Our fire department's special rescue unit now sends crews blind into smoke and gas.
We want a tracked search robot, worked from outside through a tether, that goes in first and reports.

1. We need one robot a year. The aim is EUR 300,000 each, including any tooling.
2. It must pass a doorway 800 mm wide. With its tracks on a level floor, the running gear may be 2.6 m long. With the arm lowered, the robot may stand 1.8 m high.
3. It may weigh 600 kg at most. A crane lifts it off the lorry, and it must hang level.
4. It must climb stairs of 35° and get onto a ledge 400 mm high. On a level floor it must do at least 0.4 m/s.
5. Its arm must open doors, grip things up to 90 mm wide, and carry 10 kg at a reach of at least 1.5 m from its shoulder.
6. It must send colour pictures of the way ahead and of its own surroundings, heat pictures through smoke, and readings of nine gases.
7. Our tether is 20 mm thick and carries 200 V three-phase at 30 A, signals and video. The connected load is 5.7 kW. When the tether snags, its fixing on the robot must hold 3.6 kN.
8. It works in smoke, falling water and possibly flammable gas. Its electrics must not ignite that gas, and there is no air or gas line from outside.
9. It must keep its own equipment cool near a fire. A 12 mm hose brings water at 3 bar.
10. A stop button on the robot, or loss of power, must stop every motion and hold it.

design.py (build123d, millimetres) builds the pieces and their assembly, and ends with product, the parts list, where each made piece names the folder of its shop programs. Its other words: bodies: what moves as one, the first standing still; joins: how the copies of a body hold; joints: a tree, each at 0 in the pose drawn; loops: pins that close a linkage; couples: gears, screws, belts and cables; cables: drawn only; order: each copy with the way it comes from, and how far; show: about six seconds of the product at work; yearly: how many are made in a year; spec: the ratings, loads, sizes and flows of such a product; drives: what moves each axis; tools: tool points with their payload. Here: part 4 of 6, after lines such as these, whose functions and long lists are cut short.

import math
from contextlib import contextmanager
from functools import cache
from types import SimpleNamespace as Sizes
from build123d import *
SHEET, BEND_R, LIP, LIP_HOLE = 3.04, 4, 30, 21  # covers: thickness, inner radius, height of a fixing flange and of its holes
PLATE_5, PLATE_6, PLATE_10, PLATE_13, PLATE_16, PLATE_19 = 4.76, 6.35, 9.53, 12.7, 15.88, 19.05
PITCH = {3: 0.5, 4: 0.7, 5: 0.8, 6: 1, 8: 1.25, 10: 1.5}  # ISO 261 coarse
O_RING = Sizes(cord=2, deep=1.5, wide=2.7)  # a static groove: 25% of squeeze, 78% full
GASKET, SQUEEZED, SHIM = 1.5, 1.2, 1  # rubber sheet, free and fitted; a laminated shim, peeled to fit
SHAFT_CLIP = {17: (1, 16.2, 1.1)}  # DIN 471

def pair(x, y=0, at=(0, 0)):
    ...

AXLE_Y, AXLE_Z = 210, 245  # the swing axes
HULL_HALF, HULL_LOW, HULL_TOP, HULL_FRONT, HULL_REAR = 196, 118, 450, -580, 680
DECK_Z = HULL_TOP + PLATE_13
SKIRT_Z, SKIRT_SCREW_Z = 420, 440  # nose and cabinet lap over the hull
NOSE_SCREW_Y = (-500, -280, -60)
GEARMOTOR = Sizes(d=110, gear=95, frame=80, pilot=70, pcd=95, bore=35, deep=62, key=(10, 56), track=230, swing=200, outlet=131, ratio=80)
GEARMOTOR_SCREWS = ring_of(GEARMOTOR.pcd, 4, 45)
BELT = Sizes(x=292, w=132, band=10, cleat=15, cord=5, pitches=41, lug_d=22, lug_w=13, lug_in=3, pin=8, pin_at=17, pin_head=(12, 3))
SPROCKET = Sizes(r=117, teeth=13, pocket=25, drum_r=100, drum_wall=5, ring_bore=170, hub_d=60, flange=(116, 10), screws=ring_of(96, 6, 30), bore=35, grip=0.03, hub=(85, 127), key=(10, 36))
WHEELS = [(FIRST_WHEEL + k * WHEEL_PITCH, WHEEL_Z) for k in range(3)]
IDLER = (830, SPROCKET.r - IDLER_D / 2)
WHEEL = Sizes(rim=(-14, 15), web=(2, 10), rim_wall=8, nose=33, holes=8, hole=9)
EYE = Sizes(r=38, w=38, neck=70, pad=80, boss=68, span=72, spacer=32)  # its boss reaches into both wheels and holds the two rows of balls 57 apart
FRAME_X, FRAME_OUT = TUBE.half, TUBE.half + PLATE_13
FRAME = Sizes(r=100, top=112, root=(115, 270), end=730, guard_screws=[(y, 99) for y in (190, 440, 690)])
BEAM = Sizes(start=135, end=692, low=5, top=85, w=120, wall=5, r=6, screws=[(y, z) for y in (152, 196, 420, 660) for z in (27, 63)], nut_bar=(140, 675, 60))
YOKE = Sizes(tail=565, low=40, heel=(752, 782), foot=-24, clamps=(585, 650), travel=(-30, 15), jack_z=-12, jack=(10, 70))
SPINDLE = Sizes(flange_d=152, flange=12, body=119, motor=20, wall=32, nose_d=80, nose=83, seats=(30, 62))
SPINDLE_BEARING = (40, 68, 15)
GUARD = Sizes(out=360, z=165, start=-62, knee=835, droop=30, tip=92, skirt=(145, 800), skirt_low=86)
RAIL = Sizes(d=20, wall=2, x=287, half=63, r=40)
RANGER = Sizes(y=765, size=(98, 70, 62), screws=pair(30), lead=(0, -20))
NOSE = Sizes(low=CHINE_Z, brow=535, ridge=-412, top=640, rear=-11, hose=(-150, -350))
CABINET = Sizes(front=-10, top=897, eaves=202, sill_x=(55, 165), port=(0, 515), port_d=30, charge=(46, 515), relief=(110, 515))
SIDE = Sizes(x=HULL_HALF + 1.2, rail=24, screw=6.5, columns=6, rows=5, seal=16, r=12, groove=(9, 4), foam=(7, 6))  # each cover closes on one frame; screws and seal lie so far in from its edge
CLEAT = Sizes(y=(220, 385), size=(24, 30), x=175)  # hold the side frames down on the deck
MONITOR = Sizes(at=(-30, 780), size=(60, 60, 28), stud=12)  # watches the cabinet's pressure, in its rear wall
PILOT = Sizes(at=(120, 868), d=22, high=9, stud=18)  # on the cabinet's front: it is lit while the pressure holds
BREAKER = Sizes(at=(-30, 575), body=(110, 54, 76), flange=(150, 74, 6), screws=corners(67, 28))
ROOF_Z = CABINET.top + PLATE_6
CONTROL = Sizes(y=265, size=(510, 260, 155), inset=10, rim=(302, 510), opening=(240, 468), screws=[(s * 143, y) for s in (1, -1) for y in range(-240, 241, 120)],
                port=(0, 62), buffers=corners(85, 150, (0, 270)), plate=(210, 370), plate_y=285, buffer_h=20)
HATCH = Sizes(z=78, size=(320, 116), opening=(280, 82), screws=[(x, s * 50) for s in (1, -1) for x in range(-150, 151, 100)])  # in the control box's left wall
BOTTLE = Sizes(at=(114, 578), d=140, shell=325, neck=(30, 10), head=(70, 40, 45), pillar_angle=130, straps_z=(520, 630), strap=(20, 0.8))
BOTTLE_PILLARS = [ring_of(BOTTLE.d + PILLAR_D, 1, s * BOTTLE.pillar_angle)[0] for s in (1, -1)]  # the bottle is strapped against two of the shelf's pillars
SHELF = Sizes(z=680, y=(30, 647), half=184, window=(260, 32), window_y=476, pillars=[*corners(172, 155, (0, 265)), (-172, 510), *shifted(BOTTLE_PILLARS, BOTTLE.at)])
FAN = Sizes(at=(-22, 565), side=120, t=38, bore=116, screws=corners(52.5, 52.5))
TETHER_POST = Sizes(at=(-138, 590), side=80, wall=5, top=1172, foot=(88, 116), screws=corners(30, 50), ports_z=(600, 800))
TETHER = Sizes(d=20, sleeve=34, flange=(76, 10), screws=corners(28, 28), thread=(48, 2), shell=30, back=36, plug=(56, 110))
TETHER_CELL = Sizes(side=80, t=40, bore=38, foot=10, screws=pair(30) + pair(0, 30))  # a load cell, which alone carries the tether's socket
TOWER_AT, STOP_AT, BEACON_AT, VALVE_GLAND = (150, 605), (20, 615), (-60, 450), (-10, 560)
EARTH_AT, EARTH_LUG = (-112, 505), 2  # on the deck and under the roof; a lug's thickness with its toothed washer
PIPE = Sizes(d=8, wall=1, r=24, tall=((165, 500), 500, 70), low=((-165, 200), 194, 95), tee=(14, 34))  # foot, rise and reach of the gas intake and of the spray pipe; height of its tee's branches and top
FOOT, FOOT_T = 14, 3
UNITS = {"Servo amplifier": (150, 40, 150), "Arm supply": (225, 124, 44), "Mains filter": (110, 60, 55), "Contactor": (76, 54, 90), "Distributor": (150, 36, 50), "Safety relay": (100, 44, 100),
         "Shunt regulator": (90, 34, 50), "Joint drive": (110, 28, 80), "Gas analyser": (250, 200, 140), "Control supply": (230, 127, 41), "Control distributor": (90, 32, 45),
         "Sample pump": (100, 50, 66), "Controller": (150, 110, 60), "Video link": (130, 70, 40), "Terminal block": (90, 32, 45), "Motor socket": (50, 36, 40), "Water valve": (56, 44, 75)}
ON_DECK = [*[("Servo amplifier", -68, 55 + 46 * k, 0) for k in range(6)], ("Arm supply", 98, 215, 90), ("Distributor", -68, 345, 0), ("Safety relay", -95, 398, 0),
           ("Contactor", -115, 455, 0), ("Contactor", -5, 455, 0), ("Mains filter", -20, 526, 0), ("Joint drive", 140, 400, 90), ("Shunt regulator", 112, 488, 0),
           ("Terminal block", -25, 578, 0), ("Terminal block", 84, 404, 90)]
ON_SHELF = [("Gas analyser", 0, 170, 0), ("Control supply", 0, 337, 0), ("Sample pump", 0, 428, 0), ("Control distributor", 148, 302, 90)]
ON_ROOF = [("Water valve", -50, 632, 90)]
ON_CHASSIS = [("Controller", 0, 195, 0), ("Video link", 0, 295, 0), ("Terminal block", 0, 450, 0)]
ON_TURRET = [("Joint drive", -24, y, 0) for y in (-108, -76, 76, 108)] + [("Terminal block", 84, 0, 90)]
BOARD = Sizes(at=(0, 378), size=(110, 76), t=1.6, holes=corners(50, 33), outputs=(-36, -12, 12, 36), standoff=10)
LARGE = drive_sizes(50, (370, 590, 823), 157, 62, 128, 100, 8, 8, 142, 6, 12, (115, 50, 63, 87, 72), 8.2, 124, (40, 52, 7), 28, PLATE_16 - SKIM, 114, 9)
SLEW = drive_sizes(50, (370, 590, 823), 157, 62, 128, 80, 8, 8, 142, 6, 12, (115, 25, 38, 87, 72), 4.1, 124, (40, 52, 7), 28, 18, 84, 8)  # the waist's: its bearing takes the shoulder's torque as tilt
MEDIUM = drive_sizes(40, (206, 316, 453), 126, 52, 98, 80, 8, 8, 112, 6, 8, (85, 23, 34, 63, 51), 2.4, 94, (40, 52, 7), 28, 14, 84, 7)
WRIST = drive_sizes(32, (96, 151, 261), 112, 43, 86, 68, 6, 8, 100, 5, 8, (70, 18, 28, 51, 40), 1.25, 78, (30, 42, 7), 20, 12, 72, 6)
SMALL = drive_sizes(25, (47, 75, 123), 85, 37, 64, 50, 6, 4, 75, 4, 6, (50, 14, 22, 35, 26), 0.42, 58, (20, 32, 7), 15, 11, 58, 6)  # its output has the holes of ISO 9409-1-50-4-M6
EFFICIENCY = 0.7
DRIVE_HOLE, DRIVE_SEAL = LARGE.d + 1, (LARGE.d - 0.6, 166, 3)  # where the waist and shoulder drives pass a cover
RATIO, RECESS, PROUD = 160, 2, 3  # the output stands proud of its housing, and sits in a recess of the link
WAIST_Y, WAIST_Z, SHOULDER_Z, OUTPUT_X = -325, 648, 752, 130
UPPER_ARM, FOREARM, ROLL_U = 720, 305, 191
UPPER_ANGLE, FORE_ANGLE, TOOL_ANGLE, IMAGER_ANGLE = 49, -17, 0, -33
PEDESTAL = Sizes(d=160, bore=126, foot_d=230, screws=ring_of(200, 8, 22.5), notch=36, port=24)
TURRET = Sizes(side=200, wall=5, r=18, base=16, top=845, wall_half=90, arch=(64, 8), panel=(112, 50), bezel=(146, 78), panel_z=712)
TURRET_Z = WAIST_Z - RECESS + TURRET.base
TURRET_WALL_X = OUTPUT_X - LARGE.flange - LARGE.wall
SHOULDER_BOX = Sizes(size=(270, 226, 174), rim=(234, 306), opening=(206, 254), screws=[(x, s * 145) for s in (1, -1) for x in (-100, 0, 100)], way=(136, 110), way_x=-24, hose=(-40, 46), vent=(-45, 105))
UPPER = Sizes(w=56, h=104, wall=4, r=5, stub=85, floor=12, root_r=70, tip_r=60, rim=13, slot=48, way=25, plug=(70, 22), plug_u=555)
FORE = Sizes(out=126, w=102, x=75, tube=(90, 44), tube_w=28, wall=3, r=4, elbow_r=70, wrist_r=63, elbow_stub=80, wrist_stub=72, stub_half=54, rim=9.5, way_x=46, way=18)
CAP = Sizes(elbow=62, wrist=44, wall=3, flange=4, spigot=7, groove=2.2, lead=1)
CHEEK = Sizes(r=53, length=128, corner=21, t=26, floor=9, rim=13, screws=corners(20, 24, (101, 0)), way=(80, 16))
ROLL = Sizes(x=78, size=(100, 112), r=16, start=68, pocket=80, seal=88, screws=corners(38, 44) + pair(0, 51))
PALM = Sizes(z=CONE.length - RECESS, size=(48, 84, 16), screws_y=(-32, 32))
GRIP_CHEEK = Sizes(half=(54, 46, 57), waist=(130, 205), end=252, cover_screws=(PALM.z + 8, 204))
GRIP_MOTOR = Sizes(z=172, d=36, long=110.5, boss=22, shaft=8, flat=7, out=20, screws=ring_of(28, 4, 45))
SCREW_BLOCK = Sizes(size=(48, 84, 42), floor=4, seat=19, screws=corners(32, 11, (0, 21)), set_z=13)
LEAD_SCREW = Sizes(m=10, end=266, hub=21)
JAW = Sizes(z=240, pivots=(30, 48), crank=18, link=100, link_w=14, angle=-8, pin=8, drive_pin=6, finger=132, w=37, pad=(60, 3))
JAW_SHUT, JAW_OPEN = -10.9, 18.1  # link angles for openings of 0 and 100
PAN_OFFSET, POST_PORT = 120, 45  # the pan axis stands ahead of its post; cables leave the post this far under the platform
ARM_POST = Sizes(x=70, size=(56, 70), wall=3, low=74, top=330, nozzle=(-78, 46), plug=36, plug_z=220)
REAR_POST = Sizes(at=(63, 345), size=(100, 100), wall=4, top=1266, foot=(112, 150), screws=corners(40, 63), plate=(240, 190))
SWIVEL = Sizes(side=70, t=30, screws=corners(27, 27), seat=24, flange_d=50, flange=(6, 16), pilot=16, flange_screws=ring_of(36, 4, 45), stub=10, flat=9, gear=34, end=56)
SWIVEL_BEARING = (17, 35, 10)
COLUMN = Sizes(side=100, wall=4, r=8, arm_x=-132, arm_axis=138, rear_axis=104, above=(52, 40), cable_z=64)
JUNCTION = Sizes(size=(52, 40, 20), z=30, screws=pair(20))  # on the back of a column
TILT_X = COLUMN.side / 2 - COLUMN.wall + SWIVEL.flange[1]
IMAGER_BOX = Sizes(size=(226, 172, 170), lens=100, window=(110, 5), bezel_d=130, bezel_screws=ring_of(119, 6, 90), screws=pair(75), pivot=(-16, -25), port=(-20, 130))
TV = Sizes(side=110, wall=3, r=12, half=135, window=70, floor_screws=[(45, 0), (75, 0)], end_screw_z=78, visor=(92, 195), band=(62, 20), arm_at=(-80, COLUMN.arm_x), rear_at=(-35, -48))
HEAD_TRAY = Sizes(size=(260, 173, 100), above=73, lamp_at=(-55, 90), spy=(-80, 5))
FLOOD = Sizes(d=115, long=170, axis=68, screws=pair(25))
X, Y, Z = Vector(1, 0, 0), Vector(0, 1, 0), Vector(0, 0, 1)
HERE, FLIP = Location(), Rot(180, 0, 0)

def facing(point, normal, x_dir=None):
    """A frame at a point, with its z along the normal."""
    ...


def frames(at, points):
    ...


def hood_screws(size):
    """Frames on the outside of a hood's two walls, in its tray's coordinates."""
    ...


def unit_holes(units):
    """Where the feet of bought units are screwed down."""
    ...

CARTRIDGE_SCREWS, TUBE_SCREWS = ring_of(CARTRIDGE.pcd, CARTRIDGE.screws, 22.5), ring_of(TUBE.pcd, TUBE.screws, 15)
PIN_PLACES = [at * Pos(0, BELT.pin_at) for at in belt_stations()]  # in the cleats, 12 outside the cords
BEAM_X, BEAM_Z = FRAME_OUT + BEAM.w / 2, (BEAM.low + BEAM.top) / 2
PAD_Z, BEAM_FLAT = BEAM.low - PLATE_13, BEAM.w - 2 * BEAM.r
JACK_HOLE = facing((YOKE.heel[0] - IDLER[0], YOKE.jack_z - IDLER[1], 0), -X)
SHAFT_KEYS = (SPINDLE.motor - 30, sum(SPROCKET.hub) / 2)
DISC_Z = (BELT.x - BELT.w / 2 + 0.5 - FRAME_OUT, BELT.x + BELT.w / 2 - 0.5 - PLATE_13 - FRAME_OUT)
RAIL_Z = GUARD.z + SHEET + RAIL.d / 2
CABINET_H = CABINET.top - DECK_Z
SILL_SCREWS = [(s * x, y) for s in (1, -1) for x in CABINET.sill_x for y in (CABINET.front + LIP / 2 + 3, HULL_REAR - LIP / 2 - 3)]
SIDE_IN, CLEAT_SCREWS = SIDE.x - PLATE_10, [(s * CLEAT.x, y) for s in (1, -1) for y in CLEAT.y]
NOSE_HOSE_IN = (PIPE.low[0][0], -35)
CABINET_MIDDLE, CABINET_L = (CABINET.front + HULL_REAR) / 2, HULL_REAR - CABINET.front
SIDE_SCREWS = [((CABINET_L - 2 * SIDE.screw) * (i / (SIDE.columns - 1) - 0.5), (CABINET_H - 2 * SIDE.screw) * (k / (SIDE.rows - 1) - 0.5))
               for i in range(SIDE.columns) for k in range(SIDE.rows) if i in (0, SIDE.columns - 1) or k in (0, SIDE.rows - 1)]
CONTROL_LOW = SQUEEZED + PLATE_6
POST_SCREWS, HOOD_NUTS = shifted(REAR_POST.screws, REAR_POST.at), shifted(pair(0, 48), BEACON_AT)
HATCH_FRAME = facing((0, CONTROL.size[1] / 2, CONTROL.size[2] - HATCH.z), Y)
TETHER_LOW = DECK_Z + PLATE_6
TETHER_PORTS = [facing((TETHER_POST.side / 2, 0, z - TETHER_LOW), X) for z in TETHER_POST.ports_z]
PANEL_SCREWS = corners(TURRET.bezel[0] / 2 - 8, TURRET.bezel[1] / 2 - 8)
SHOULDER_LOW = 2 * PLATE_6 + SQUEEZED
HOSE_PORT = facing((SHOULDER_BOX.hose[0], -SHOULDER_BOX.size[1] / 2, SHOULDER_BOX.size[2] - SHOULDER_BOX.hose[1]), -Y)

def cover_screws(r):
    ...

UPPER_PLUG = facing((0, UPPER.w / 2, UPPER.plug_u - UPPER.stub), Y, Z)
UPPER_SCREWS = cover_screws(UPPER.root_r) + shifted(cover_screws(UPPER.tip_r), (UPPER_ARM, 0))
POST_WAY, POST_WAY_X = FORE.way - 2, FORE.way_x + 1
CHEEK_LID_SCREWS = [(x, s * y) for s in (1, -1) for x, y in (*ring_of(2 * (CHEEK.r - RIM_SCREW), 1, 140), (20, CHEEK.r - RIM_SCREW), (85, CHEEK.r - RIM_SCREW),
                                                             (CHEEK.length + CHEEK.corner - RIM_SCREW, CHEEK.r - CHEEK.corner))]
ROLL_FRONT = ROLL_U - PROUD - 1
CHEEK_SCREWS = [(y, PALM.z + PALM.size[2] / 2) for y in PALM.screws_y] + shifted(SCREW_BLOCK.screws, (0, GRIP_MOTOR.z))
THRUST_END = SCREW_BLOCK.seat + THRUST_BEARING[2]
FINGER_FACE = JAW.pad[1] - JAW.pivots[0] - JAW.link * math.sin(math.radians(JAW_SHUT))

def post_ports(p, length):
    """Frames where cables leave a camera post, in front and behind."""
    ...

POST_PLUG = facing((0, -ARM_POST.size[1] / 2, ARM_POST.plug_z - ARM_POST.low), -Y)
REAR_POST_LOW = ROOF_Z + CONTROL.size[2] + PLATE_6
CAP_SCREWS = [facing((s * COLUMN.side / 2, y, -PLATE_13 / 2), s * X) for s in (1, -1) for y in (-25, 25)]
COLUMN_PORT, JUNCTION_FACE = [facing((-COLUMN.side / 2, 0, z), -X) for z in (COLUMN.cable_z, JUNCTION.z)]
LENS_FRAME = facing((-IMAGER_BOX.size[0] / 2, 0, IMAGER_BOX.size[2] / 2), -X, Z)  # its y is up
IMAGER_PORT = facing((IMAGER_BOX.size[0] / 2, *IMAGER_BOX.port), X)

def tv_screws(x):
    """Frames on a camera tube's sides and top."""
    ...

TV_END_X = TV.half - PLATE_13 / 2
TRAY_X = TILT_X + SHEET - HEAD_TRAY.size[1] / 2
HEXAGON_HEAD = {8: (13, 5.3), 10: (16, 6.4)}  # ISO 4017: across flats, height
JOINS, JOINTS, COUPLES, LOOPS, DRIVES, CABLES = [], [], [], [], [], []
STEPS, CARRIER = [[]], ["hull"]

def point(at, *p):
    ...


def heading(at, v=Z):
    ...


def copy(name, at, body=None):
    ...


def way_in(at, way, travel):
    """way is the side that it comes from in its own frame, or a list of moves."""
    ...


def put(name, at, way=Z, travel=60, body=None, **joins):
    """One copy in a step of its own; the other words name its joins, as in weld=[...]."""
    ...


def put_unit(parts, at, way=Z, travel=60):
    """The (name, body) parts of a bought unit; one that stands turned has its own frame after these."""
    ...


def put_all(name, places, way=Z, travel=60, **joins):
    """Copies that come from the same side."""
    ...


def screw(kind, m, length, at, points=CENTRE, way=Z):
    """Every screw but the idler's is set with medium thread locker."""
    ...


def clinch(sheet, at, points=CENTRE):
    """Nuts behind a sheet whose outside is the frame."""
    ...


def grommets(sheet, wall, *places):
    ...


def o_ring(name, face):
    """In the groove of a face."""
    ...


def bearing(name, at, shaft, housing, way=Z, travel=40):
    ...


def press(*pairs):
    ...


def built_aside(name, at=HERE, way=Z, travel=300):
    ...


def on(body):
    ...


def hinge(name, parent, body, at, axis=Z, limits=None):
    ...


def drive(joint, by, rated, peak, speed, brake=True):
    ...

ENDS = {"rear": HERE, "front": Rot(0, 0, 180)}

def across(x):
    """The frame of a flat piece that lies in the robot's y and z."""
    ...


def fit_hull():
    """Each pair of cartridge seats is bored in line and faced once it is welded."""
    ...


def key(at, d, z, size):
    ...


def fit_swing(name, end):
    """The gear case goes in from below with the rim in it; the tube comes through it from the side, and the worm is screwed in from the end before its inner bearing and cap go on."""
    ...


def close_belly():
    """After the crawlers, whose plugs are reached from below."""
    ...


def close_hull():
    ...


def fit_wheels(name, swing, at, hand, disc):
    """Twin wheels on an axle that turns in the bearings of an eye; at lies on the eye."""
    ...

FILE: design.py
def fit_crawler(name, end, hand):
    swing, track = f"{name} swing", f"{name} {'left' if (hand > 0) == (name == 'rear') else 'right'} track"
    base, handed = end * Pos(0, AXLE_Y, AXLE_Z), "Left" if hand > 0 else "Right"
    belt, out = base * across(hand * BELT.x), base * facing((hand * FRAME_OUT, 0, 0), hand * X, Z)
    top, riders = base * Pos(hand * BELT.x, 0, BEAM.top), {}
    with on(swing):
        with built_aside("crawler frame", out):
            beam_copy = put(f"{handed} beam", base * Pos(hand * BEAM_X, 0, BEAM_Z) * Rot(0, 0, 90))
            for y, z in WHEELS:
                put("Wheel leg", belt * Pos(y, z), -Y, weld=put("Leg pad", base * Pos(hand * BEAM_X, y, PAD_Z), -Z, weld=beam_copy))
            put("Jack lug", base * facing((hand * BEAM_X, BEAM.end + PLATE_13 / 2, 0), -hand * Y, hand * X), -hand * Z, weld=beam_copy)
            jack = belt * Pos(*IDLER) * JACK_HOLE
            with built_aside("idler yoke", belt, X, 160):
                put("Idler yoke", belt * Pos(*IDLER))
                with built_aside("jack screw", jack, Z, 35):
                    screw("Hexagon", *YOKE.jack, jack * Pos(0, 0, YOKE.heel[0] - BEAM.end - PLATE_13 - HEXAGON_HEAD[YOKE.jack[0]][1]))
                    put("Lock nut M10", jack, -Z, 35)
            clamps = [(0, y) for y in YOKE.clamps]
            put_all("Washer M10", frames(top, clamps))
            screw("Hexagon", 10, 25, top * Pos(0, 0, 2), clamps)  # a spanner reaches them under the belt
            for k, at in enumerate([*WHEELS, IDLER]):
                wheel_name = f"{track} idler" if at == IDLER else f"{track} wheel {k + 1}"
                riders[wheel_name] = fit_wheels(wheel_name, swing, belt * Pos(*at), hand, "Idler" if at == IDLER else "Road wheel")
            put("Nut bar", base * across(FRAME_OUT + BEAM.wall if hand > 0 else -FRAME_OUT - BEAM.wall - PLATE_10), -X, 560)
            put("Frame plate", base * across(FRAME_X if hand > 0 else -FRAME_OUT), -hand * Z)
            inside = base * facing((hand * FRAME_X, 0, 0), -hand * X, -hand * Y)
            screw("Button", 8, 30, inside, [(-hand * y, z) for y, z in BEAM.screws])
            with built_aside("guard", base, Z, 150):
                guard_copy = put(f"{handed} guard", base)
                put("Guard rail", base * Pos(hand * RAIL.x, 0, RAIL_Z), weld=guard_copy)
                put("Cross rail", base * facing((hand * RAIL.x, GUARD.start + RAIL.d / 2, RAIL_Z), X), Y, weld=guard_copy)
                sensor = base * Pos(hand * RAIL.x, RANGER.y, GUARD.z)
                put("Range sensor", sensor * Pos(0, 0, SHEET))
                screw("Button", 5, 12, sensor * FLIP, RANGER.screws)
            screw("Button", 6, 12, inside * Pos(0, 0, SHEET), [(-hand * y, z) for y, z in FRAME.guard_screws])
        with built_aside("track drive", out, Z, 420):
            spindle = put("Spindle", out)
            with built_aside("drive shaft", out, Z, 130), on(track):
                shaft = put("Drive shaft", out)
                for z, way in zip(SPINDLE.seats, (-Z, Z)):
                    inner, outer = bearing("Spindle bearing", out * Pos(0, 0, z), track, swing, way, 90)
                    press((inner, shaft), (outer, spindle))
                key(out, GEARMOTOR.bore, SHAFT_KEYS[0], GEARMOTOR.key)
            put("Circlip 68", out * Pos(0, 0, SPINDLE.seats[1] + SPINDLE_BEARING[2]))
            with on(track):
                key(out, SPROCKET.bore, SHAFT_KEYS[1], SPROCKET.key)
                put("Sprocket hub", out, press=shaft)  # the shaft's motor end stands on the anvil
            face = out * Pos(0, 0, SPINDLE.motor)
            motor = put_unit([("Track gearmotor", swing), ("Track gearmotor output", track, face)], face * Rot(0, 0, 90 * hand), -Z, 80)
            for s in (1, -1):  # they come in sideways, under the hub's flange
                screw("Cap", 8, 25, out * Pos(0, 0, SPINDLE.wall), [(x, y) for x, y in GEARMOTOR_SCREWS if s * x > 0], [Z * 27, s * X * 70])
        screw("Cap", 8, 40, out * Pos(0, 0, SPINDLE.flange), TUBE_SCREWS)
    with on(track):
        put("Hub cap", out * Pos(0, 0, SPROCKET.hub[1]))
        screw("Button", 8, 16, out * Pos(0, 0, SPROCKET.hub[1] + SHEET))
        with built_aside("sprocket", out, Z, 160):
            disc = put("Sprocket disc", out * Pos(0, 0, DISC_Z[1]))
            drum = put("Sprocket drum", out * Pos(0, 0, DISC_Z[0] + PLATE_13), -Z, weld=disc)
            middle, half = out * Pos(0, 0, BELT.x - FRAME_OUT), EYE.span / 2 + WHEEL.rim[1]
            for side, way in ((FLIP, Z), (HERE, -Z)):
                put("Guide ring", middle * side * Pos(0, 0, -half), way, 110, weld=drum)
            ring = put("Sprocket ring", out * Pos(0, 0, DISC_Z[0]), -Z, weld=drum)
        screw("Button", 8, 20, out * Pos(0, 0, DISC_Z[1] + PLATE_13 - 3), SPROCKET.screws)
    with on(swing):
        band = copy("Track", belt)
        pins = [copy("Track pin", belt * at) for at in PIN_PLACES]
        STEPS[-1].append({"put": [band, *pins], **way_in(belt, hand * Z, BELT.w + 30)})  # an endless band: with the idler 30 back, its lugs are worked over the wheels from the side
    hinge(track, swing, track, belt)
    drive(track, motor, 130, 260, 235)
    COUPLES.extend({"follows": rider, "drive": track, "between": [wheel_copy, teeth], "belt": band} for (rider, wheel_copy), teeth in zip(riders.items(), (disc, ring, disc, ring)))
    return track


def fit_units(units, at, length):
    for name, x, y, turn in units:
        put(name, at * Pos(x, y) * Rot(0, 0, turn), Z, 30)
    screw("Cap", 5, length, at * Pos(0, 0, FOOT_T), unit_holes(units))


EARTHS = [facing((*EARTH_AT, DECK_Z), Z, -X), facing((*EARTH_AT, CABINET.top), -Z, -X)]


def fit_earth(at):
    put("Earth lug", at, Z, 10)
    screw("Cap", 5, 8, at * Pos(0, 0, EARTH_LUG))


CABINET_ENDS = [facing((0, y, DECK_Z + CABINET_H / 2), s * Y, -s * X) for y, s in ((CABINET.front, 1), (HULL_REAR, -1))]
CABINET_SIDES = [facing((s * SIDE.x, CABINET_MIDDLE, DECK_Z + CABINET_H / 2), s * X, s * Y) for s in (1, -1)]


def outside_rear(x, z):
    return facing((x, HULL_REAR, z), Y, -X)


def fit_cabinet():
    """Ends, side frames, roof and tether post are one weldment, which comes down over the units; they are wired through its open sides."""
    shelf, top, p = Pos(0, 0, SHELF.z + PLATE_6), Pos(0, 0, ROOF_Z), TETHER_POST
    fit_earth(EARTHS[0])
    fit_units(ON_DECK, Pos(0, 0, DECK_Z), 12)
    put("Shelf", Pos(0, 0, SHELF.z), Z, 200)
    screw("Cap", 6, 20, shelf, SHELF.pillars)
    fit_units(ON_SHELF, shelf, 10)
    put("Fan", shelf * Pos(*FAN.at))
    screw("Cap", 4, 45, shelf * Pos(*FAN.at, FAN.t), FAN.screws)
    with built_aside("cabinet", HERE, Z, 460):
        roof, sheets, post_at = put("Roof", Pos(0, 0, CABINET.top)), [], Pos(*p.at, TETHER_LOW)
        for name, end in zip(("Cabinet front", "Cabinet end"), CABINET_ENDS):
            if name == "Cabinet end":
                with built_aside(name, end, -Y, 60):
                    sheets.append(put(name, end, weld=roof))
                    clinch(sheets[-1], outside_rear(*BREAKER.at), BREAKER.screws)
            else:
                sheets.append(put(name, end, -Y, weld=roof))
        frames_in = [put("Side frame", side * Pos(0, 0, -PLATE_10), weld=[roof, *sheets]) for side in CABINET_SIDES]
        for end, sheet in zip(CABINET_ENDS, sheets):
            put("Cabinet sill", end * facing((0, -CABINET_H / 2, 0), Y, -X), -Z, weld=[sheet, *frames_in])
        for x, y in CLEAT_SCREWS:
            put("Frame cleat", Pos(x, y, DECK_Z) * Rot(0, 0, 180 * (x < 0)), -Z, weld=frames_in[x < 0])
        tube = put("Tether post", post_at, Z, 460, weld=roof)
        put("Tether foot", Pos(*p.at, DECK_Z), -Z, weld=tube)
        put("Tether cap", Pos(*p.at, p.top), weld=tube)
        grommets(tube, p.wall, *[post_at * at for at in TETHER_PORTS])
        fit_earth(EARTHS[1])
        put("Stop button", top * Pos(*STOP_AT))
        put("Stop contacts", top * Pos(*STOP_AT), -Z)
    for s in (1, -1):
        screw("Cap", 6, 20, DECK_Z + PLATE_10, [(x, y) for x, y in SILL_SCREWS if s * (CABINET_MIDDLE - y) > 0], [Z * 290, s * Y * 23, X * 400])
    for s in (1, -1):
        screw("Cap", 6, 20, DECK_Z + PLATE_10, [(s * CLEAT.x, y) for y in CLEAT.y], [Z * 45, s * X * 80])
    screw("Cap", 6, 16, Pos(*p.at, TETHER_LOW), p.screws, [Z * 45, -X * 160])
    put("Pressure monitor", outside_rear(*MONITOR.at), [-Z * 40, -X * 320])
    put("Valve nut", outside_rear(*MONITOR.at), Z, 20)
    put("Cabinet grommet", facing((CABINET.port[0], CABINET.front, CABINET.port[1]), -Y), Z, 15, snap=sheets[0])
    put("Exhaust grommet", outside_rear(*CABINET.port), Z, 15, snap=sheets[1])
    put("Relief valve", outside_rear(*CABINET.relief), Z, 15, snap=sheets[1])
    put("Charge valve", outside_rear(*CABINET.charge), Z, 20)
    put("Valve nut", outside_rear(*CABINET.charge) * Pos(0, 0, -SHEET) * FLIP, [Z * 16, -Y * 250, Z * 18, -X * 180])
    put("Breaker", outside_rear(*BREAKER.at), Z, 90)
    screw("Button", 5, 12, outside_rear(*BREAKER.at) * Pos(0, 0, BREAKER.flange[2]), BREAKER.screws)
    put("Port grommet", top * Pos(*CONTROL.port), Z, 20, snap=roof)


def close_cabinet():
    """The bottle goes in last, over the left frame's bottom rail, and comes out the same way for exchange and for its pressure test."""
    lamp, pillars = facing((PILOT.at[0], CABINET.front, PILOT.at[1]), -Y), [f"Shelf pillar-{len(SHELF.pillars) - k}" for k in range(len(BOTTLE_PILLARS))]
    put("Pilot lamp", lamp, Z, 30)
    put("Valve nut", lamp * Pos(0, 0, -SHEET) * FLIP, [Z * 40, Y * 60, X * 150])
    bottle = put("Nitrogen bottle", Pos(*BOTTLE.at, DECK_Z), [Z * (SIDE.rail + 3), X * 200])
    for z in BOTTLE.straps_z:
        put("Bottle strap", Pos(*BOTTLE.at, z), clamp=[bottle, *pillars])
        STEPS[-1][-1] = {"put": STEPS[-1][-1]["put"], "in_place": "wound"}  # an open band, passed behind the pillars and latched
    for k, side in enumerate(CABINET_SIDES):
        put("Side gasket", side * Pos(0, 0, -SIDE.groove[1]), glue=f"Side frame-{k + 1}")  # its back is self-adhesive
        put("Cabinet side", side)
        screw("Button", 5, 12, side * Pos(0, 0, SHEET), SIDE_SCREWS)  # the thread locker seals their holes


def fit_tray(name, at, size):
    sheet = put(name, at)
    for hole in hood_screws(size):
        clinch(sheet, at * hole * Pos(0, 0, -SHEET))
    return sheet


def hood_place(at, size):
    return at * Pos(0, 0, size[2]) * FLIP


def screw_hood(at, size):
    for hole in hood_screws(size):
        screw("Button", 5, 10, at * hole)


def fit_control_box():
    """Its hood is screwed to the roof; the rubber mounts carry only the chassis plate."""
    floor, plate, lid = Pos(0, CONTROL.y, ROOF_Z), ROOF_Z + CONTROL.buffer_h, Pos(0, 0, ROOF_Z + CONTROL.size[2])
    put_all("Buffer mount", frames(ROOF_Z, CONTROL.buffers))
    put("Chassis plate", Pos(0, 0, plate), Z, 150)
    screw("Cap", 6, 12, plate + PLATE_6, CONTROL.buffers)
    fit_units(ON_CHASSIS, Pos(0, 0, plate + PLATE_6), 10)
    board = Pos(*BOARD.at, plate + PLATE_6 + BOARD.standoff)
    put_all("Standoff", frames(board * Pos(0, 0, -BOARD.standoff), BOARD.holes))
    put("Valve board", board)
    screw("Cap", 3, 6, board * Pos(0, 0, BOARD.t), BOARD.holes)
    put("Control gasket", floor, Z, 150)
    hood_at = hood_place(floor * Rot(0, 0, 90), CONTROL.size)
    with built_aside("control hood"):
        sheet = put("Control hood", hood_at)
        doubler = put("Post plate", lid * Pos(0, 0, -SHEET - PLATE_6), -Z, weld=sheet)
        clinch(sheet, lid, HOOD_NUTS)
        clinch(sheet, hood_at * HATCH_FRAME, HATCH.screws)
        ends = [put("Control end", floor * Rot(0, 0, turn) * facing((0, CONTROL.inset + SHEET - CONTROL.size[0] / 2, 0), -Y), weld=sheet) for turn in (0, 180)]
        put("Control rim", floor * Pos(0, 0, SQUEEZED), -Z, weld=[sheet, *ends])
        put("Post grommet", lid * Pos(*REAR_POST.at), Z, 15, snap=doubler)
    screw("Cap", 6, 14, floor * Pos(0, 0, CONTROL_LOW), CONTROL.screws)
    put_unit([("Beacon base", None), ("Beacon dome", None)], lid * Pos(*BEACON_AT))
    screw("Cap", 5, 10, lid * Pos(*BEACON_AT, 4), pair(0, 48))
    put("Hatch gasket", hood_at * HATCH_FRAME, Z, 20)
    put("Hatch", hood_at * HATCH_FRAME * Pos(0, 0, SQUEEZED), Z, 20)
    screw("Button", 5, 12, hood_at * HATCH_FRAME * Pos(0, 0, SQUEEZED + SHEET), HATCH.screws)


TETHER_TOP = Pos(*TETHER_POST.at, TETHER_POST.top + PLATE_19 + TETHER_CELL.t)


def fit_roof_gear():
    top = Pos(0, 0, ROOF_Z)
    cell = TETHER_TOP * Pos(0, 0, -TETHER_CELL.t)
    put("Tether cell", cell)  # bedded in sealant, which isn't drawn
    screw("Cap", 6, 25, cell * Pos(0, 0, TETHER_CELL.foot), TETHER_CELL.screws)
    put("Tether socket", TETHER_TOP)
    screw("Cap", 8, 25, TETHER_TOP * Pos(0, 0, TETHER.flange[1]), TETHER.screws)
    put("Tether plug", TETHER_TOP)
    fit_units(ON_ROOF, top, 10)
    put("Camera gland", top * Pos(*VALVE_GLAND))
    put_unit([("Tower base", None), ("Tower blue lamp", None), ("Tower red lamp", None)], top * Pos(*TOWER_AT))
    screw("Cap", 5, 10, top * Pos(*TOWER_AT, 4), pair(0, 52))
    mouths = []
    for name, base, low, tip, (foot, rise, reach), turn in (("Tall pipe", "Pipe fitting", 6, "Intake filter", PIPE.tall, 180), ("Low pipe", "Pipe tee", PIPE.tee[1] - 12, "Spray nozzle", PIPE.low, 0)):
        at = top * Pos(*foot, low) * Rot(0, 0, turn)
        tube = put(name, at, crimp=put(base, top * Pos(*foot)))  # at both ends a union nut swages a ferrule onto the pipe
        put(tip, at * facing((reach, 0, rise), X), Z, 20, crimp=tube)
        mouths.append(point(at, reach + 14, 0, rise))
    return mouths


def fit_drive(joint, j, size, at, fixed, moving, output_at):
    """Builds a joint drive aside, and gives the motor's two parts and the gear's two."""
    # Its flange and its output are bedded in sealant, which isn't drawn
    rotor = f"{joint} rotor"
    with built_aside(f"{joint} drive", at, Z, j.end + 20), on(fixed):
        _, output, generator = put_unit([(f"{size} reducer", fixed), (f"{size} reducer output", moving, output_at), (f"{size} wave generator", rotor)], at)
        with on(rotor):
            shaft = put(f"{size} rotor shaft", at, -Z)
            screw("Cap", 3, 10, at * Pos(0, 0, -j.length - 4) * FLIP, j.hub_screws)
            magnet = put(f"{size} rotor", at, -Z, 90, glue=shaft)
        with built_aside(f"{joint} motor", at, -Z, 90):
            housing = put(f"{size} motor housing", at)
            inner, outer = bearing("Rotor bearing" if j.bearing == MEDIUM.bearing else f"{size} rotor bearing", at * Pos(0, 0, -j.seat - j.bearing[2]), rotor, fixed, Z, 70)
            put(f"Snap ring {j.bearing[1]}", at * Pos(0, 0, -j.seat), Z, 70)
            stator = put(f"{size} stator", at, Z, 70, glue=housing)
        _, disc = put_unit([(f"{size} brake", fixed), (f"{size} brake disc", rotor)], at, -Z)
        _, ring = put_unit([(f"{size} encoder", fixed), (f"{size} encoder ring", rotor)], at, -Z)
        press((inner, shaft), (outer, housing))
        JOINS.extend([part, shaft, "glue"] for part in (disc, ring))
        screw("Cap", 3, 30, at * Pos(0, 0, -j.end) * Rot(0, 180, 0), j.brake_screws)
        put(f"{size} liner", at, -Z, j.end + 10, moving, glue=output)
    with on(fixed):
        screw("Cap", j.m, 5 * round((j.flange + j.wall - PROUD - j.m - 3) / 5), at * Pos(0, 0, -PROUD - j.m - 1), j.mounts)
    hinge(rotor, fixed, rotor, at)
    return [stator, magnet], [generator, output]


def robot_joint(joint, parent, child, at, axis, limits, j, speed, parts, ratio=-RATIO):
    hinge(joint, parent, child, at, axis, limits)
    COUPLES.append({"follows": f"{joint} rotor", "drive": joint, "ratio": ratio, "between": parts[1], "unit": True})
    nominal, mean, peak = j.ratings
    lasting = nominal * (2000 / (speed / 6 * RATIO)) ** (1 / 3)  # the same life at this joint's lower speed
    drive(joint, parts[0], int(min(lasting, mean, j.motor_torque * RATIO * EFFICIENCY)), peak, speed)


def link(at, angle):
    """A link's frame: x forward along it, y to the left, z up across it."""
    return Pos(*at) * Rot(0, 0, -90) * Rot(0, -angle, 0)


WAIST = facing((0, WAIST_Y, WAIST_Z), Z, Y)
UPPER_LINK = link((0, WAIST_Y, SHOULDER_Z), UPPER_ANGLE)
FORE_LINK = link(point(UPPER_LINK, UPPER_ARM, 0, 0), FORE_ANGLE)
WRIST_LINK = link(point(FORE_LINK, FOREARM, 0, 0), TOOL_ANGLE)
TOOL = WRIST_LINK * facing((ROLL_U, ROLL.x, 0), X)
SHOULDER_BOX_AT = Pos(0, WAIST_Y, TURRET.top) * Rot(0, 0, 90)


def outward(at, u, x, s=1, forward=1):
    """A frame on a link with its z to the left, or to the right for s = -1."""
    return at * facing((u, x, 0), s * Y, forward * X)


def fit_turret():
    foot = Pos(0, WAIST_Y, DECK_Z) * Rot(0, 0, 90)
    with built_aside("pedestal"):
        put("Pedestal", foot * Pos(0, 0, PLATE_13), weld=put("Pedestal foot", foot))
    screw("Cap", 10, 25, foot * Pos(0, 0, PLATE_13), PEDESTAL.screws)
    robot_joint("waist", "hull", "turret", WAIST, Z, (-90, 90), SLEW, 20, fit_drive("waist", SLEW, "Waist", WAIST, "hull", "turret", WAIST))
    with built_aside("nose", HERE, Z, 360):
        skin = put("Nose skin", HERE)
        for s in (1, -1):
            put("Nose cheek", across(HULL_HALF if s > 0 else -HULL_HALF - SHEET), s * Z, weld=skin)
        for name, at in (("Hose grommet", NOSE.hose), ("Line grommet", NOSE_HOSE_IN)):
            put(name, Pos(*at, NOSE.top), Z, 12, snap=skin)
        put("Drive seal", Pos(0, WAIST_Y, NOSE.top - SHEET - DRIVE_SEAL[2]), -Z, 20, glue=skin)
    for s in (1, -1):
        screw("Button", 5, 10, facing((s * (HULL_HALF + SHEET), 0, SKIRT_SCREW_Z), s * X, s * Y), [(s * y, 0) for y in NOSE_SCREW_Y])
    floor, roof, front = Pos(0, WAIST_Y, TURRET_Z), Pos(0, WAIST_Y, TURRET.top), facing((0, WAIST_Y - TURRET.side / 2, TURRET.panel_z), -Y)
    with on("turret"):
        with built_aside("turret"):
            base = put("Turret base", floor * Pos(0, 0, -TURRET.base))
            wall = put("Turret wall", Pos(0, WAIST_Y, SHOULDER_Z) * across(TURRET_WALL_X), Y, weld=base)
            shell = put("Turret shell", floor, Z, 200, weld=base)
            put("Shoulder tray", roof, weld=[wall, shell])
        screw("Cap", 8, 25, floor, SLEW.outputs)
        put("Drive seal", Pos(0, WAIST_Y, SHOULDER_Z) * across(TURRET.side / 2), Z, 20, glue=shell)
        put("Status panel", front, glue=shell)
        put("Panel bezel", front)
        screw("Button", 4, 12, front * Pos(0, 0, PLATE_6), PANEL_SCREWS)
        shoulder = facing((OUTPUT_X, WAIST_Y, SHOULDER_Z), X, Z)
        robot_joint("shoulder", "turret", "upper arm", shoulder, -Z, (-65, 55), LARGE, 15, fit_drive("shoulder", LARGE, "Large", shoulder, "turret", "upper arm", outward(UPPER_LINK, 0, OUTPUT_X)), RATIO)
        fit_units(ON_TURRET, roof * Pos(0, 0, PLATE_6), 8)
        put("Shoulder gasket", roof * Pos(0, 0, PLATE_6), Z, 100)
        lid, inside = hood_place(SHOULDER_BOX_AT, SHOULDER_BOX.size), facing((0, SHEET - SHOULDER_BOX.size[0] / 2, 0), -Y)
        with built_aside("shoulder hood", HERE, Z, 200):
            sheet = put("Shoulder hood", lid)
            ends = [put(name, roof * Rot(0, 0, turn) * inside, weld=sheet) for name, turn in (("Shoulder front", 0), ("Shoulder back", 180))]
            put("Shoulder rim", roof * Pos(0, 0, PLATE_6 + SQUEEZED), -Z, weld=[sheet, *ends])
            put("Hose grommet", lid * HOSE_PORT, Z, 12, snap=sheet)
            put("Breather", roof * inside * Pos(*SHOULDER_BOX.vent, SHEET), Z, 12, snap=ends[0])
        screw("Button", 5, 12, roof * Pos(0, 0, SHOULDER_LOW), SHOULDER_BOX.screws)


def fit_swivel(joint, at, fixed, moving, wall, way, turn=0):
    """Builds a pan or tilt unit aside and screws it behind a wall."""
    s, width, shaft_at = SWIVEL, SWIVEL_BEARING[2], at * Rot(0, 0, turn)
    with on(fixed):
        with built_aside(joint, at, way, 40):
            housing = put("Swivel block", at)
            rings = [bearing("Swivel bearing", at * Pos(0, 0, z - s.seat), moving, fixed) for z in (0, width)]
            put("Circlip 35", at * Pos(0, 0, 2 * width - s.seat), Z, 20)
            shaft = put("Swivel shaft", shaft_at, Z, 70, moving)
            put("Circlip 17", at * Pos(0, 0, -s.seat - SHAFT_CLIP[SWIVEL_BEARING[0]][0]), -Z, 40, moving)
            motor = put_unit([("Swivel gearmotor", fixed), ("Swivel gearmotor hub", moving, shaft_at)], at, -Z)
            screw("Cap", 5, 45, at * Pos(0, 0, -s.t - s.gear) * FLIP, s.screws)
        screw("Button", 5, 16 if wall < PLATE_6 else 25, at * Pos(0, 0, wall), s.screws)
    press(*[fit for inner, outer in rings for fit in ((inner, shaft), (outer, housing))])
    drive(joint, motor, 10, 16, 30 if "pan" in joint else 20, False)


def fit_head(name, fixed, pan, column_x, axis, tilted):
    """Pan unit, turntable, column and tilt unit; gives the column's foot and the frame on the tilt axis."""
    table, head = f"{name} column", f"{name} head"
    fit_swivel(f"{name} pan", pan, fixed, table, PLATE_10, -Z)
    foot = pan * Pos(0, column_x, SWIVEL.flange[1] + PLATE_6)
    with on(table):
        with built_aside("column", pan, Z, 40):
            tube = put(f"{name.title()} column", foot, weld=put(f"{name.title()} turntable", pan * Pos(0, 0, SWIVEL.flange[1])))
            grommets(tube, COLUMN.wall, foot * COLUMN_PORT)
        screw("Button", 5, 16, pan * Pos(0, 0, SWIVEL.flange[1] + PLATE_6), SWIVEL.flange_screws)
    tilt = foot * facing((0, COLUMN.side / 2 - COLUMN.wall, axis), Y, -X)
    fit_swivel(f"{name} tilt", tilt, table, head, COLUMN.wall, [-Z * (SWIVEL.flange[1] + 5), Y * 140], -tilted)
    with on(table):
        put("Junction box", foot * JUNCTION_FACE, Z, 30)
        screw("Button", 4, 25, foot * JUNCTION_FACE * Pos(0, 0, JUNCTION.size[2]), JUNCTION.screws)
    hinge(f"{name} pan", fixed, table, pan, Z, (-150, 150))
    hinge(f"{name} tilt", table, head, tilt, -Z, (-45 - tilted, 45 - tilted))
    return foot, foot * Pos(0, 0, axis)


def fit_camera(at, under, length):
    """A television camera in its tube, screwed down through the sheet under it."""
    with built_aside("camera", at, Z, 40):
        tube = put("Camera tube", at)
        put("Television camera", at, X, 220)
        for name, x, s in (("Camera back", -TV.half, -1), ("Camera front", TV.half - PLATE_13, 1)):
            plug_at = at * facing((x, 0, TV.side / 2), X)
            plug = put(name, plug_at, s * Z)
        put("Camera gland", at * facing((-TV.half, 0, TV.side / 2), -X))
        put("Camera window", plug_at * Pos(0, 0, PLATE_13 - 6), glue=plug)
        put("Camera band", at * facing((TV.band[0], 0, TV.side / 2), X), Z, 100, glue=tube)
        put("Camera visor", at * Pos(sum(TV.visor) / 2, 0, TV.side + SHEET) * FLIP, -Z, 80)
        for back, front in zip(tv_screws(-TV_END_X), tv_screws(TV_END_X)):
            screw("Button", 4, 10, at * back)
            screw("Button", 4, 16, at * front * Pos(0, 0, SHEET + 0.15 * (abs(front.position.Y) > 1)))
    screw("Button", 5, length, at * Pos(0, 0, -under) * FLIP, TV.floor_screws)


ARM_PAN = FORE_LINK * Pos(PAN_OFFSET, ARM_POST.x, ARM_POST.top)
REAR_PAN = link((REAR_POST.at[0], REAR_POST.at[1] - PAN_OFFSET, REAR_POST.top), 0)


def fit_arm_head():
    foot, axis = fit_head("arm", "forearm", ARM_PAN, COLUMN.arm_x, COLUMN.arm_axis, IMAGER_ANGLE)
    flange, b = axis * Rot(0, -IMAGER_ANGLE, 0) * facing((0, TILT_X, 0), Y, -X), IMAGER_BOX
    box = flange * Pos(*b.pivot).inverse()
    put("Imager nozzle", ARM_PAN * Pos(*ARM_POST.nozzle) * FLIP, Z, 20, "forearm")
    with on("arm head"):
        with built_aside("imager tray", box, Z, 30):
            sheet = fit_tray("Imager tray", box, b.size)
            put("Lens shade", box * LENS_FRAME * facing((0, b.bezel_d / 2 + 7, 22.5), -Y, Z), X, weld=sheet)
            put("Imager grommet", box * IMAGER_PORT, Z, 12, snap=sheet)
            put("Window gasket", box * LENS_FRAME)
            put("Imager window", box * LENS_FRAME * Pos(0, 0, SQUEEZED))
            put("Lens bezel", box * LENS_FRAME)
            screw("Button", 3, 14, box * LENS_FRAME * Pos(0, 0, 10), b.bezel_screws)
        screw("Button", 5, 12, flange * Pos(0, 0, SHEET), SWIVEL.flange_screws)
        put("Thermal imager", box, Z, 200)
        screw("Button", 5, 12, box * FLIP, b.screws)
        put("Imager hood", hood_place(box, b.size), -Z, 200)  # its seams are bedded in sealant, which isn't drawn
        screw_hood(box, b.size)
    top = foot * Pos(0, 0, COLUMN.arm_axis + COLUMN.above[0])
    with on("arm column"):
        with built_aside("column cap", top, Z, 50):
            put("Column cap", top * Pos(0, 0, -PLATE_13))
            fit_camera(top * Pos(TV.arm_at[0], TV.arm_at[1] - COLUMN.arm_x), PLATE_13, 25)
        for at in CAP_SCREWS:
            screw("Button", 5, 12, top * at)
    return foot, box


def fit_rear_head():
    at = Pos(*REAR_POST.at, REAR_POST_LOW)
    with built_aside("rear post"):
        tube = put("Rear post", at * Rot(0, 0, -90), weld=put("Rear post foot", at * Pos(0, 0, -PLATE_6)))
        put("Rear platform", REAR_PAN, weld=tube)
        grommets(tube, REAR_POST.wall, *[at * Rot(0, 0, -90) * port for port in post_ports(REAR_POST, REAR_POST.top - REAR_POST_LOW)])
    screw("Cap", 5, 16, at, REAR_POST.screws)
    foot, axis = fit_head("rear", "hull", REAR_PAN, 0, COLUMN.rear_axis, 0)
    t, top = HEAD_TRAY, axis * Pos(0, 0, HEAD_TRAY.above)
    lamp, spy = top * Pos(*t.lamp_at), top * facing((t.size[0] / 2, t.spy[0], -t.size[2] / 2 - t.spy[1]), X)
    with on("rear head"):
        with built_aside("rear head", top, [Y * 5, Z * 120]):
            put("Lamp arm", lamp, weld=put("Head tray", top * Pos(0, TRAY_X) * FLIP))
            fit_camera(top * Pos(*TV.rear_at), SHEET, 12)
            put_unit([("Floodlight", None), ("Floodlight lens", None)], lamp * Pos(0, 0, PLATE_6))
            screw("Cap", 6, 16, lamp * FLIP, FLOOD.screws)
            put("Spy camera", spy)
            screw("Button", 3, 8, spy * Pos(0, 0, 3), pair(0, 19))
        screw("Button", 5, 12, axis * facing((0, TILT_X + SHEET, 0), Y), SWIVEL.flange_screws)
    return foot, top

def fit_arm():
    u, f, face = UPPER, FORE, OUTPUT_X - RECESS
    root, tip = outward(UPPER_LINK, 0, face), outward(UPPER_LINK, UPPER_ARM, face, 1, -1)
    with on("upper arm"):
        with built_aside("upper arm", root, Z, 100):
            tube_at = UPPER_LINK * facing((u.stub, face + u.w / 2, 0), X, Z)
            tube = put("Upper arm tube", tube_at, weld=put("Shoulder block", root))
            put("Upper elbow block", tip, -X, weld=tube)
            put("Oval plug", tube_at * UPPER_PLUG, Z, 12, snap=tube)
        screw("Cap", 8, 25, root * Pos(0, 0, u.floor), LARGE.outputs)
    elbow, wrist = outward(FORE_LINK, 0, OUTPUT_X), outward(FORE_LINK, FOREARM, OUTPUT_X, 1, -1)
    with built_aside("forearm", elbow, -Z, 100), on("forearm"):
        elbow_block = put("Elbow block", outward(FORE_LINK, 0, f.out, -1))
        tubes = [put("Forearm tube", FORE_LINK * facing((f.elbow_stub, f.x, s * f.tube_w), X), weld=elbow_block) for s in (1, -1)]
        put("Wrist block", outward(FORE_LINK, FOREARM, f.out, -1), X, weld=tubes)
        post_at = FORE_LINK * Pos(0, ARM_POST.x, ARM_POST.low)
        tube = put("Arm post", post_at, weld=elbow_block)
        put("Arm platform", ARM_PAN, weld=tube)
        for name, port in zip(("Pan grommet", "Head grommet"), post_ports(ARM_POST, ARM_POST.top - ARM_POST.low)):
            put(name, post_at * port, Z, 12, snap=tube)
        put("Elbow seal", FORE_LINK * Pos(0, POST_WAY_X, ARM_POST.low), [-Z * 20, -Y * 40], press=elbow_block)  # what gets into the post leaves by its drain
        put("Round plug", post_at * POST_PLUG, Z, 12, snap=tube)
        elbow_parts = fit_drive("elbow", MEDIUM, "Medium", elbow, "forearm", "upper arm", outward(UPPER_LINK, UPPER_ARM, OUTPUT_X))
        pitch_parts = fit_drive("wrist pitch", WRIST, "Wrist", wrist, "forearm", "wrist", outward(WRIST_LINK, 0, OUTPUT_X))
        for name, seal, along, r in (("Elbow cap", "O-ring 118", 0, f.elbow_r), ("Wrist cap", "O-ring 104", FOREARM, f.wrist_r)):
            cap = outward(FORE_LINK, along, f.out - f.w, -1)
            with built_aside(name, cap, Z, 80):
                put(name, cap)
                put(seal, cap * Pos(0, 0, -CAP.groove - O_RING.wide / 2), -Z, 15)
            screw("Button", 4, 12, cap * Pos(0, 0, CAP.flange), cover_screws(r))
    with on("upper arm"):
        screw("Cap", 8, 25, tip * Pos(0, 0, u.floor), MEDIUM.outputs)
        o_ring("O-ring 118", root * Pos(0, 0, u.w))
        o_ring("O-ring 98", tip * Pos(0, 0, u.w))
        put("Upper arm cover", root * Pos(0, 0, u.w))
        screw("Button", 4, 16, root * Pos(0, 0, u.w + PLATE_6), UPPER_SCREWS)
    bend = UPPER_ANGLE - FORE_ANGLE
    robot_joint("elbow", "upper arm", "forearm", elbow, -Z, (bend - 150, bend), MEDIUM, 20, elbow_parts)
    robot_joint("wrist pitch", "forearm", "wrist", wrist, -Z, (FORE_ANGLE - TOOL_ANGLE - 95, FORE_ANGLE - TOOL_ANGLE + 85), WRIST, 30, pitch_parts, RATIO)
    cheek, back = outward(WRIST_LINK, 0, face), WRIST_LINK * facing((ROLL.start, ROLL.x, 0), -X)
    with on("wrist"):
        with built_aside("wrist", cheek, Z, 150):
            put("Roll housing", back * Pos(0, 0, ROLL.start - ROLL_FRONT))
            robot_joint("wrist roll", "wrist", "hand", TOOL, Z, (-180, 180), SMALL, 60, fit_drive("wrist roll", SMALL, "Small", TOOL, "wrist", "hand", TOOL))
            o_ring("O-ring 86", back)
            put("Roll cover", back)
            screw("Button", 4, 12, back * Pos(0, 0, SHEET), ROLL.screws)
            put("Wrist cheek", cheek)  # bedded in sealant round its cable way, which isn't drawn
            screw("Cap", 6, 20, cheek * Pos(0, 0, CHEEK.floor), CHEEK.screws)
        screw("Cap", 6, 20, cheek * Pos(0, 0, CHEEK.floor), WRIST.outputs)
        o_ring("Cheek O-ring", cheek * Pos(0, 0, CHEEK.t))
        put("Cheek cover", cheek * Pos(0, 0, CHEEK.t))
        screw("Button", 4, 12, cheek * Pos(0, 0, CHEEK.t + SHEET), CHEEK_LID_SCREWS)


def fit_jaw(name, at, nut):
    """A finger on its two pairs of links; the crank's short arm reaches into the nut."""
    j, crank, follower, finger = JAW, f"{name} crank", f"{name} link", f"{name} finger"
    lean = Vector(0, math.sin(math.radians(j.angle)), math.cos(math.radians(j.angle)))
    inner, outer = [at * facing((0, y, j.z), X, lean) for y in j.pivots]
    tip = at * facing(Vector(0, j.pivots[0], j.z) + lean * j.link, X)
    with built_aside(f"{name} jaw", at, Y, 40):
        put("Finger pad", tip * facing((FINGER_FACE, j.finger - j.pad[0] / 2 - 4, 0), -X), body=finger, glue=put("Finger", tip, body=finger))
        for body, base, plate, pins in ((crank, inner, "Jaw crank", [(8, 45, j.link, 0), (8, 55, 0, 0), (6, 45, 0, j.crank)]), (follower, outer, "Jaw link", [(8, 45, j.link, 0), (8, 55, 0, 0)])):
            with on(body):
                with built_aside(body, base, -Z):
                    first = put(plate, base * Pos(0, 0, -j.w / 2 - 0.5 - PLATE_5))
                    dowels = [put(f"Pin {d}x{length}", base * Pos(x, y, -length / 2), press=first) for d, length, x, y in pins]
                put(plate, base * Pos(0, 0, j.w / 2 + 0.5), press=dowels)
            hinge(body, "hand", body, base)
    hinge(finger, crank, finger, tip)
    LOOPS.append({"between": [finger, follower], "at": point(outer, j.link, 0, 0), "axis": heading(outer)})
    LOOPS.append({"between": [nut, crank], "type": "slot", "at": point(inner, 0, j.crank, 0), "axis": heading(inner), "along": heading(at, Y)})


def nut_height(angle):
    return JAW.z + JAW.crank * math.sin(math.radians(angle))


def fit_gripper():
    motor_face, (w, h, t), b = TOOL * Pos(0, 0, GRIP_MOTOR.z), PALM.size, SCREW_BLOCK
    with on("hand"):
        put("Cone seal", TOOL * Pos(0, 0, PALM.z - 1), Z, 15, press=put("Tool cone", TOOL * Pos(0, 0, -RECESS)))
        put("Palm", TOOL * Pos(0, 0, PALM.z))
        screw("Cap", 6, 60, TOOL * Pos(0, 0, PALM.z + t), SMALL.outputs)
        with built_aside("grip drive", TOOL):
            housing = put("Screw block", motor_face)
            motor = put_unit([("Grip motor", "hand"), ("Grip motor shaft", "grip screw")], motor_face, -Z)
            screw("Cap", 3, 10, motor_face * Pos(0, 0, b.floor), GRIP_MOTOR.screws)
            with built_aside("lead screw", motor_face, Z, 60), on("grip screw"):  # pressed home by the outer ring, while its hub slides onto the motor's shaft
                spindle = put("Lead screw", motor_face)
                inner, outer = bearing("Thrust bearing", motor_face * Pos(0, 0, b.seat), "grip screw", "hand", Z, 90)
                put("Circlip 17", motor_face * Pos(0, 0, THRUST_END))
            put("Circlip 40", motor_face * Pos(0, 0, THRUST_END))
            with on("grip screw"):
                screw("Set", 5, 8, motor_face * facing((0, GRIP_MOTOR.flat - GRIP_MOTOR.shaft / 2 + 8, b.set_z), Y))
            press((inner, spindle), (outer, housing))
            nut = put("Grip nut", TOOL * Pos(0, 0, nut_height(JAW.angle)), body="grip nut")
            for name, turn in (("upper", 0), ("lower", 180)):
                fit_jaw(name, TOOL * Rot(0, 0, turn), "grip nut")
        for side in (TOOL, TOOL * Rot(0, 0, 180)):
            put("Gripper cheek", side * across(w / 2))
            screw("Button", 5, 12, side * across(w / 2 + PLATE_5), CHEEK_SCREWS)
        for side in (TOOL, TOOL * Rot(0, 0, 180)):
            cover = side * facing((0, h / 2, 0), Y, -X)
            put("Gripper cover", cover)
            screw("Button", 4, 10, cover * Pos(0, 0, SHEET), [(0, z) for z in GRIP_CHEEK.cover_screws])
    feed = PITCH[LEAD_SCREW.m] / 360
    travel = [nut_height(a) - nut_height(JAW.angle) for a in (JAW_SHUT, JAW_OPEN)]
    hinge("grip", "hand", "grip screw", TOOL, -Z, [round(s / feed) for s in travel])
    JOINTS.append({"name": "grip nut", "type": "slide", "on": "hand", "moves": "grip nut", "at": point(TOOL, 0, 0, JAW.z), "axis": heading(TOOL), "range": [round(s, 2) for s in travel]})
    COUPLES.append({"follows": "grip nut", "drive": "grip", "ratio": feed, "between": [nut, spindle]})
    drive("grip", motor, 3, 4.5, 360, False)


fit_hull()
for name, end in ENDS.items():
    fit_swing(name, end)
close_hull()
fit_cabinet()
fit_control_box()
INTAKE, SPRAY = fit_roof_gear()
REAR_COLUMN, REAR_HEAD = fit_rear_head()
fit_turret()
close_cabinet()
TRACKS = [fit_crawler(name, end, hand) for name, end in ENDS.items() for hand in (1, -1)]
close_belly()
fit_arm()
fit_gripper()
ARM_COLUMN, IMAGER = fit_arm_head()


# ---------------------------------------------------------------- cables and hoses
def along(body, at, *points):
    return [(body, Vector(point(at, *p))) for p in points]


def fixed(*points):
    return along("hull", HERE, *points)


def cable(d, route, finish="black rubber", r=None):
    """Through (body, corner) stations; each corner is rounded to r, or to three diameters and a little."""
    through, ends = [], [route[0], route[-1]]
    for k, ((_, a), (body, b), (_, c)) in enumerate(zip(route, route[1:], route[2:])):
        before, after = (b - a).normalized(), (c - b).normalized()
        room = min((b - a).length / (2 if k else 1), (c - b).length / (2 if k < len(route) - 3 else 1)) - 0.5
        back = min(max((r or 3.2 * d) * math.tan(math.radians(before.get_angle(after)) / 2), 1), room)
        through += [(body, b - before * back, before), (body, b + after * back, after)]
    through = [(*ends[0], (route[1][1] - ends[0][1]).normalized()), *through, (*ends[1], (ends[1][1] - route[-2][1]).normalized())]
    CABLES.append({"d": d, "finish": finish, "through": [[body, [round(v, 2) for v in p], [round(v, 4) for v in way]] for body, p, way in through]})


def socket(units, floor, name, k=0, shift=0):
    """A place on the socket strip of a bought unit."""
    _, x, y, turn = [unit for unit in units if unit[0] == name][k]
    return (Pos(x, y, floor + UNITS[name][2]) * Rot(0, 0, turn) * Pos(shift, 0)).position


def deck_socket(name, k=0, shift=0):
    return socket(ON_DECK, DECK_Z, name, k, shift)


def shelf_socket(name, shift=0):
    return socket(ON_SHELF, SHELF.z + PLATE_6, name, 0, shift)


def fused_way(k):
    """The k-th 24 V outlet of the control distributor; the first three are those of 10 A."""
    return shelf_socket("Control distributor", 12 - 6 * k)


def box_socket(name, shift=0):
    return socket(ON_CHASSIS, ROOF_Z + CONTROL.buffer_h + PLATE_6, name, 0, shift)


def bottle_socket(shift):
    return Vector(BOTTLE.at[0] + shift, BOTTLE.at[1], DECK_Z + BOTTLE.shell + BOTTLE.neck[1] + BOTTLE.head[2])


def monitor_socket(shift):
    return Vector(MONITOR.at[0] + shift, HULL_REAR - SHEET - MONITOR.size[2] / 2, MONITOR.at[1] + MONITOR.size[1] / 2)


def rise(at, z):
    """Out of a socket, up to a height."""
    return [tuple(at), (at.X, at.Y, z)]


def jumper(d, a, b, z, finish="grey rubber"):
    cable(d, fixed(*rise(a, z), *rise(b, z)[::-1]), finish)


def past_shelf(x, a, b, high=800, low=600):
    """From over the shelf, down its window, to a socket on the deck."""
    return fixed(*rise(a, high), (x, SHELF.window_y, high), (x, SHELF.window_y, low), *rise(b, low)[::-1])


def lay_tether():
    """Power, signals and video in one sheath, over an aramid braid; a thick sleeve holds its arch."""
    (x, y), top = TETHER_POST.at, TETHER_TOP.position.Z
    arch, down = [(x, y, top + TETHER.plug[1]), Vector(x, y, top + 360)], Vector(0, 555, -480)
    cable(TETHER.d, fixed(*arch, arch[1] + down * 1.5, (x, 1800, 10), (x, 2100, 10)), r=105)
    cable(TETHER.sleeve, fixed(*arch, arch[1] + down * 0.7), r=105)
    low, high = TETHER_POST.ports_z
    inlet = deck_socket("Terminal block", 0, -20)
    cable(13, fixed((x - 8, y, top - PLATE_19 - 10), (x - 8, y, low), (inlet.X, y, low), tuple(inlet)), "grey rubber")
    cable(6, fixed((x + 8, y, top - PLATE_19 - 10), (x + 8, y, high), (-65, y, high), (-65, 520, ROOF_Z - 37), (*under_port(12)[:2], ROOF_Z - 37), *into_control_box(12, box_socket("Video link", 10))[1:]))
    start, level = top - TETHER_CELL.t + 5, ROOF_Z - 58  # the load cell's lead comes out in its bore, under the socket
    route = fixed((x + 5, y + 18.3, start), (x + 5, y + 5.2, start), (x + 5, y + 5.2, high), (-55, y + 5.2, high), (-55, 520, level), (*under_port(17)[:2], level),
                  *into_control_box(17, box_socket("Controller", 22) + Vector(0, 6, 0))[1:])
    cable(4, route, "grey rubber")
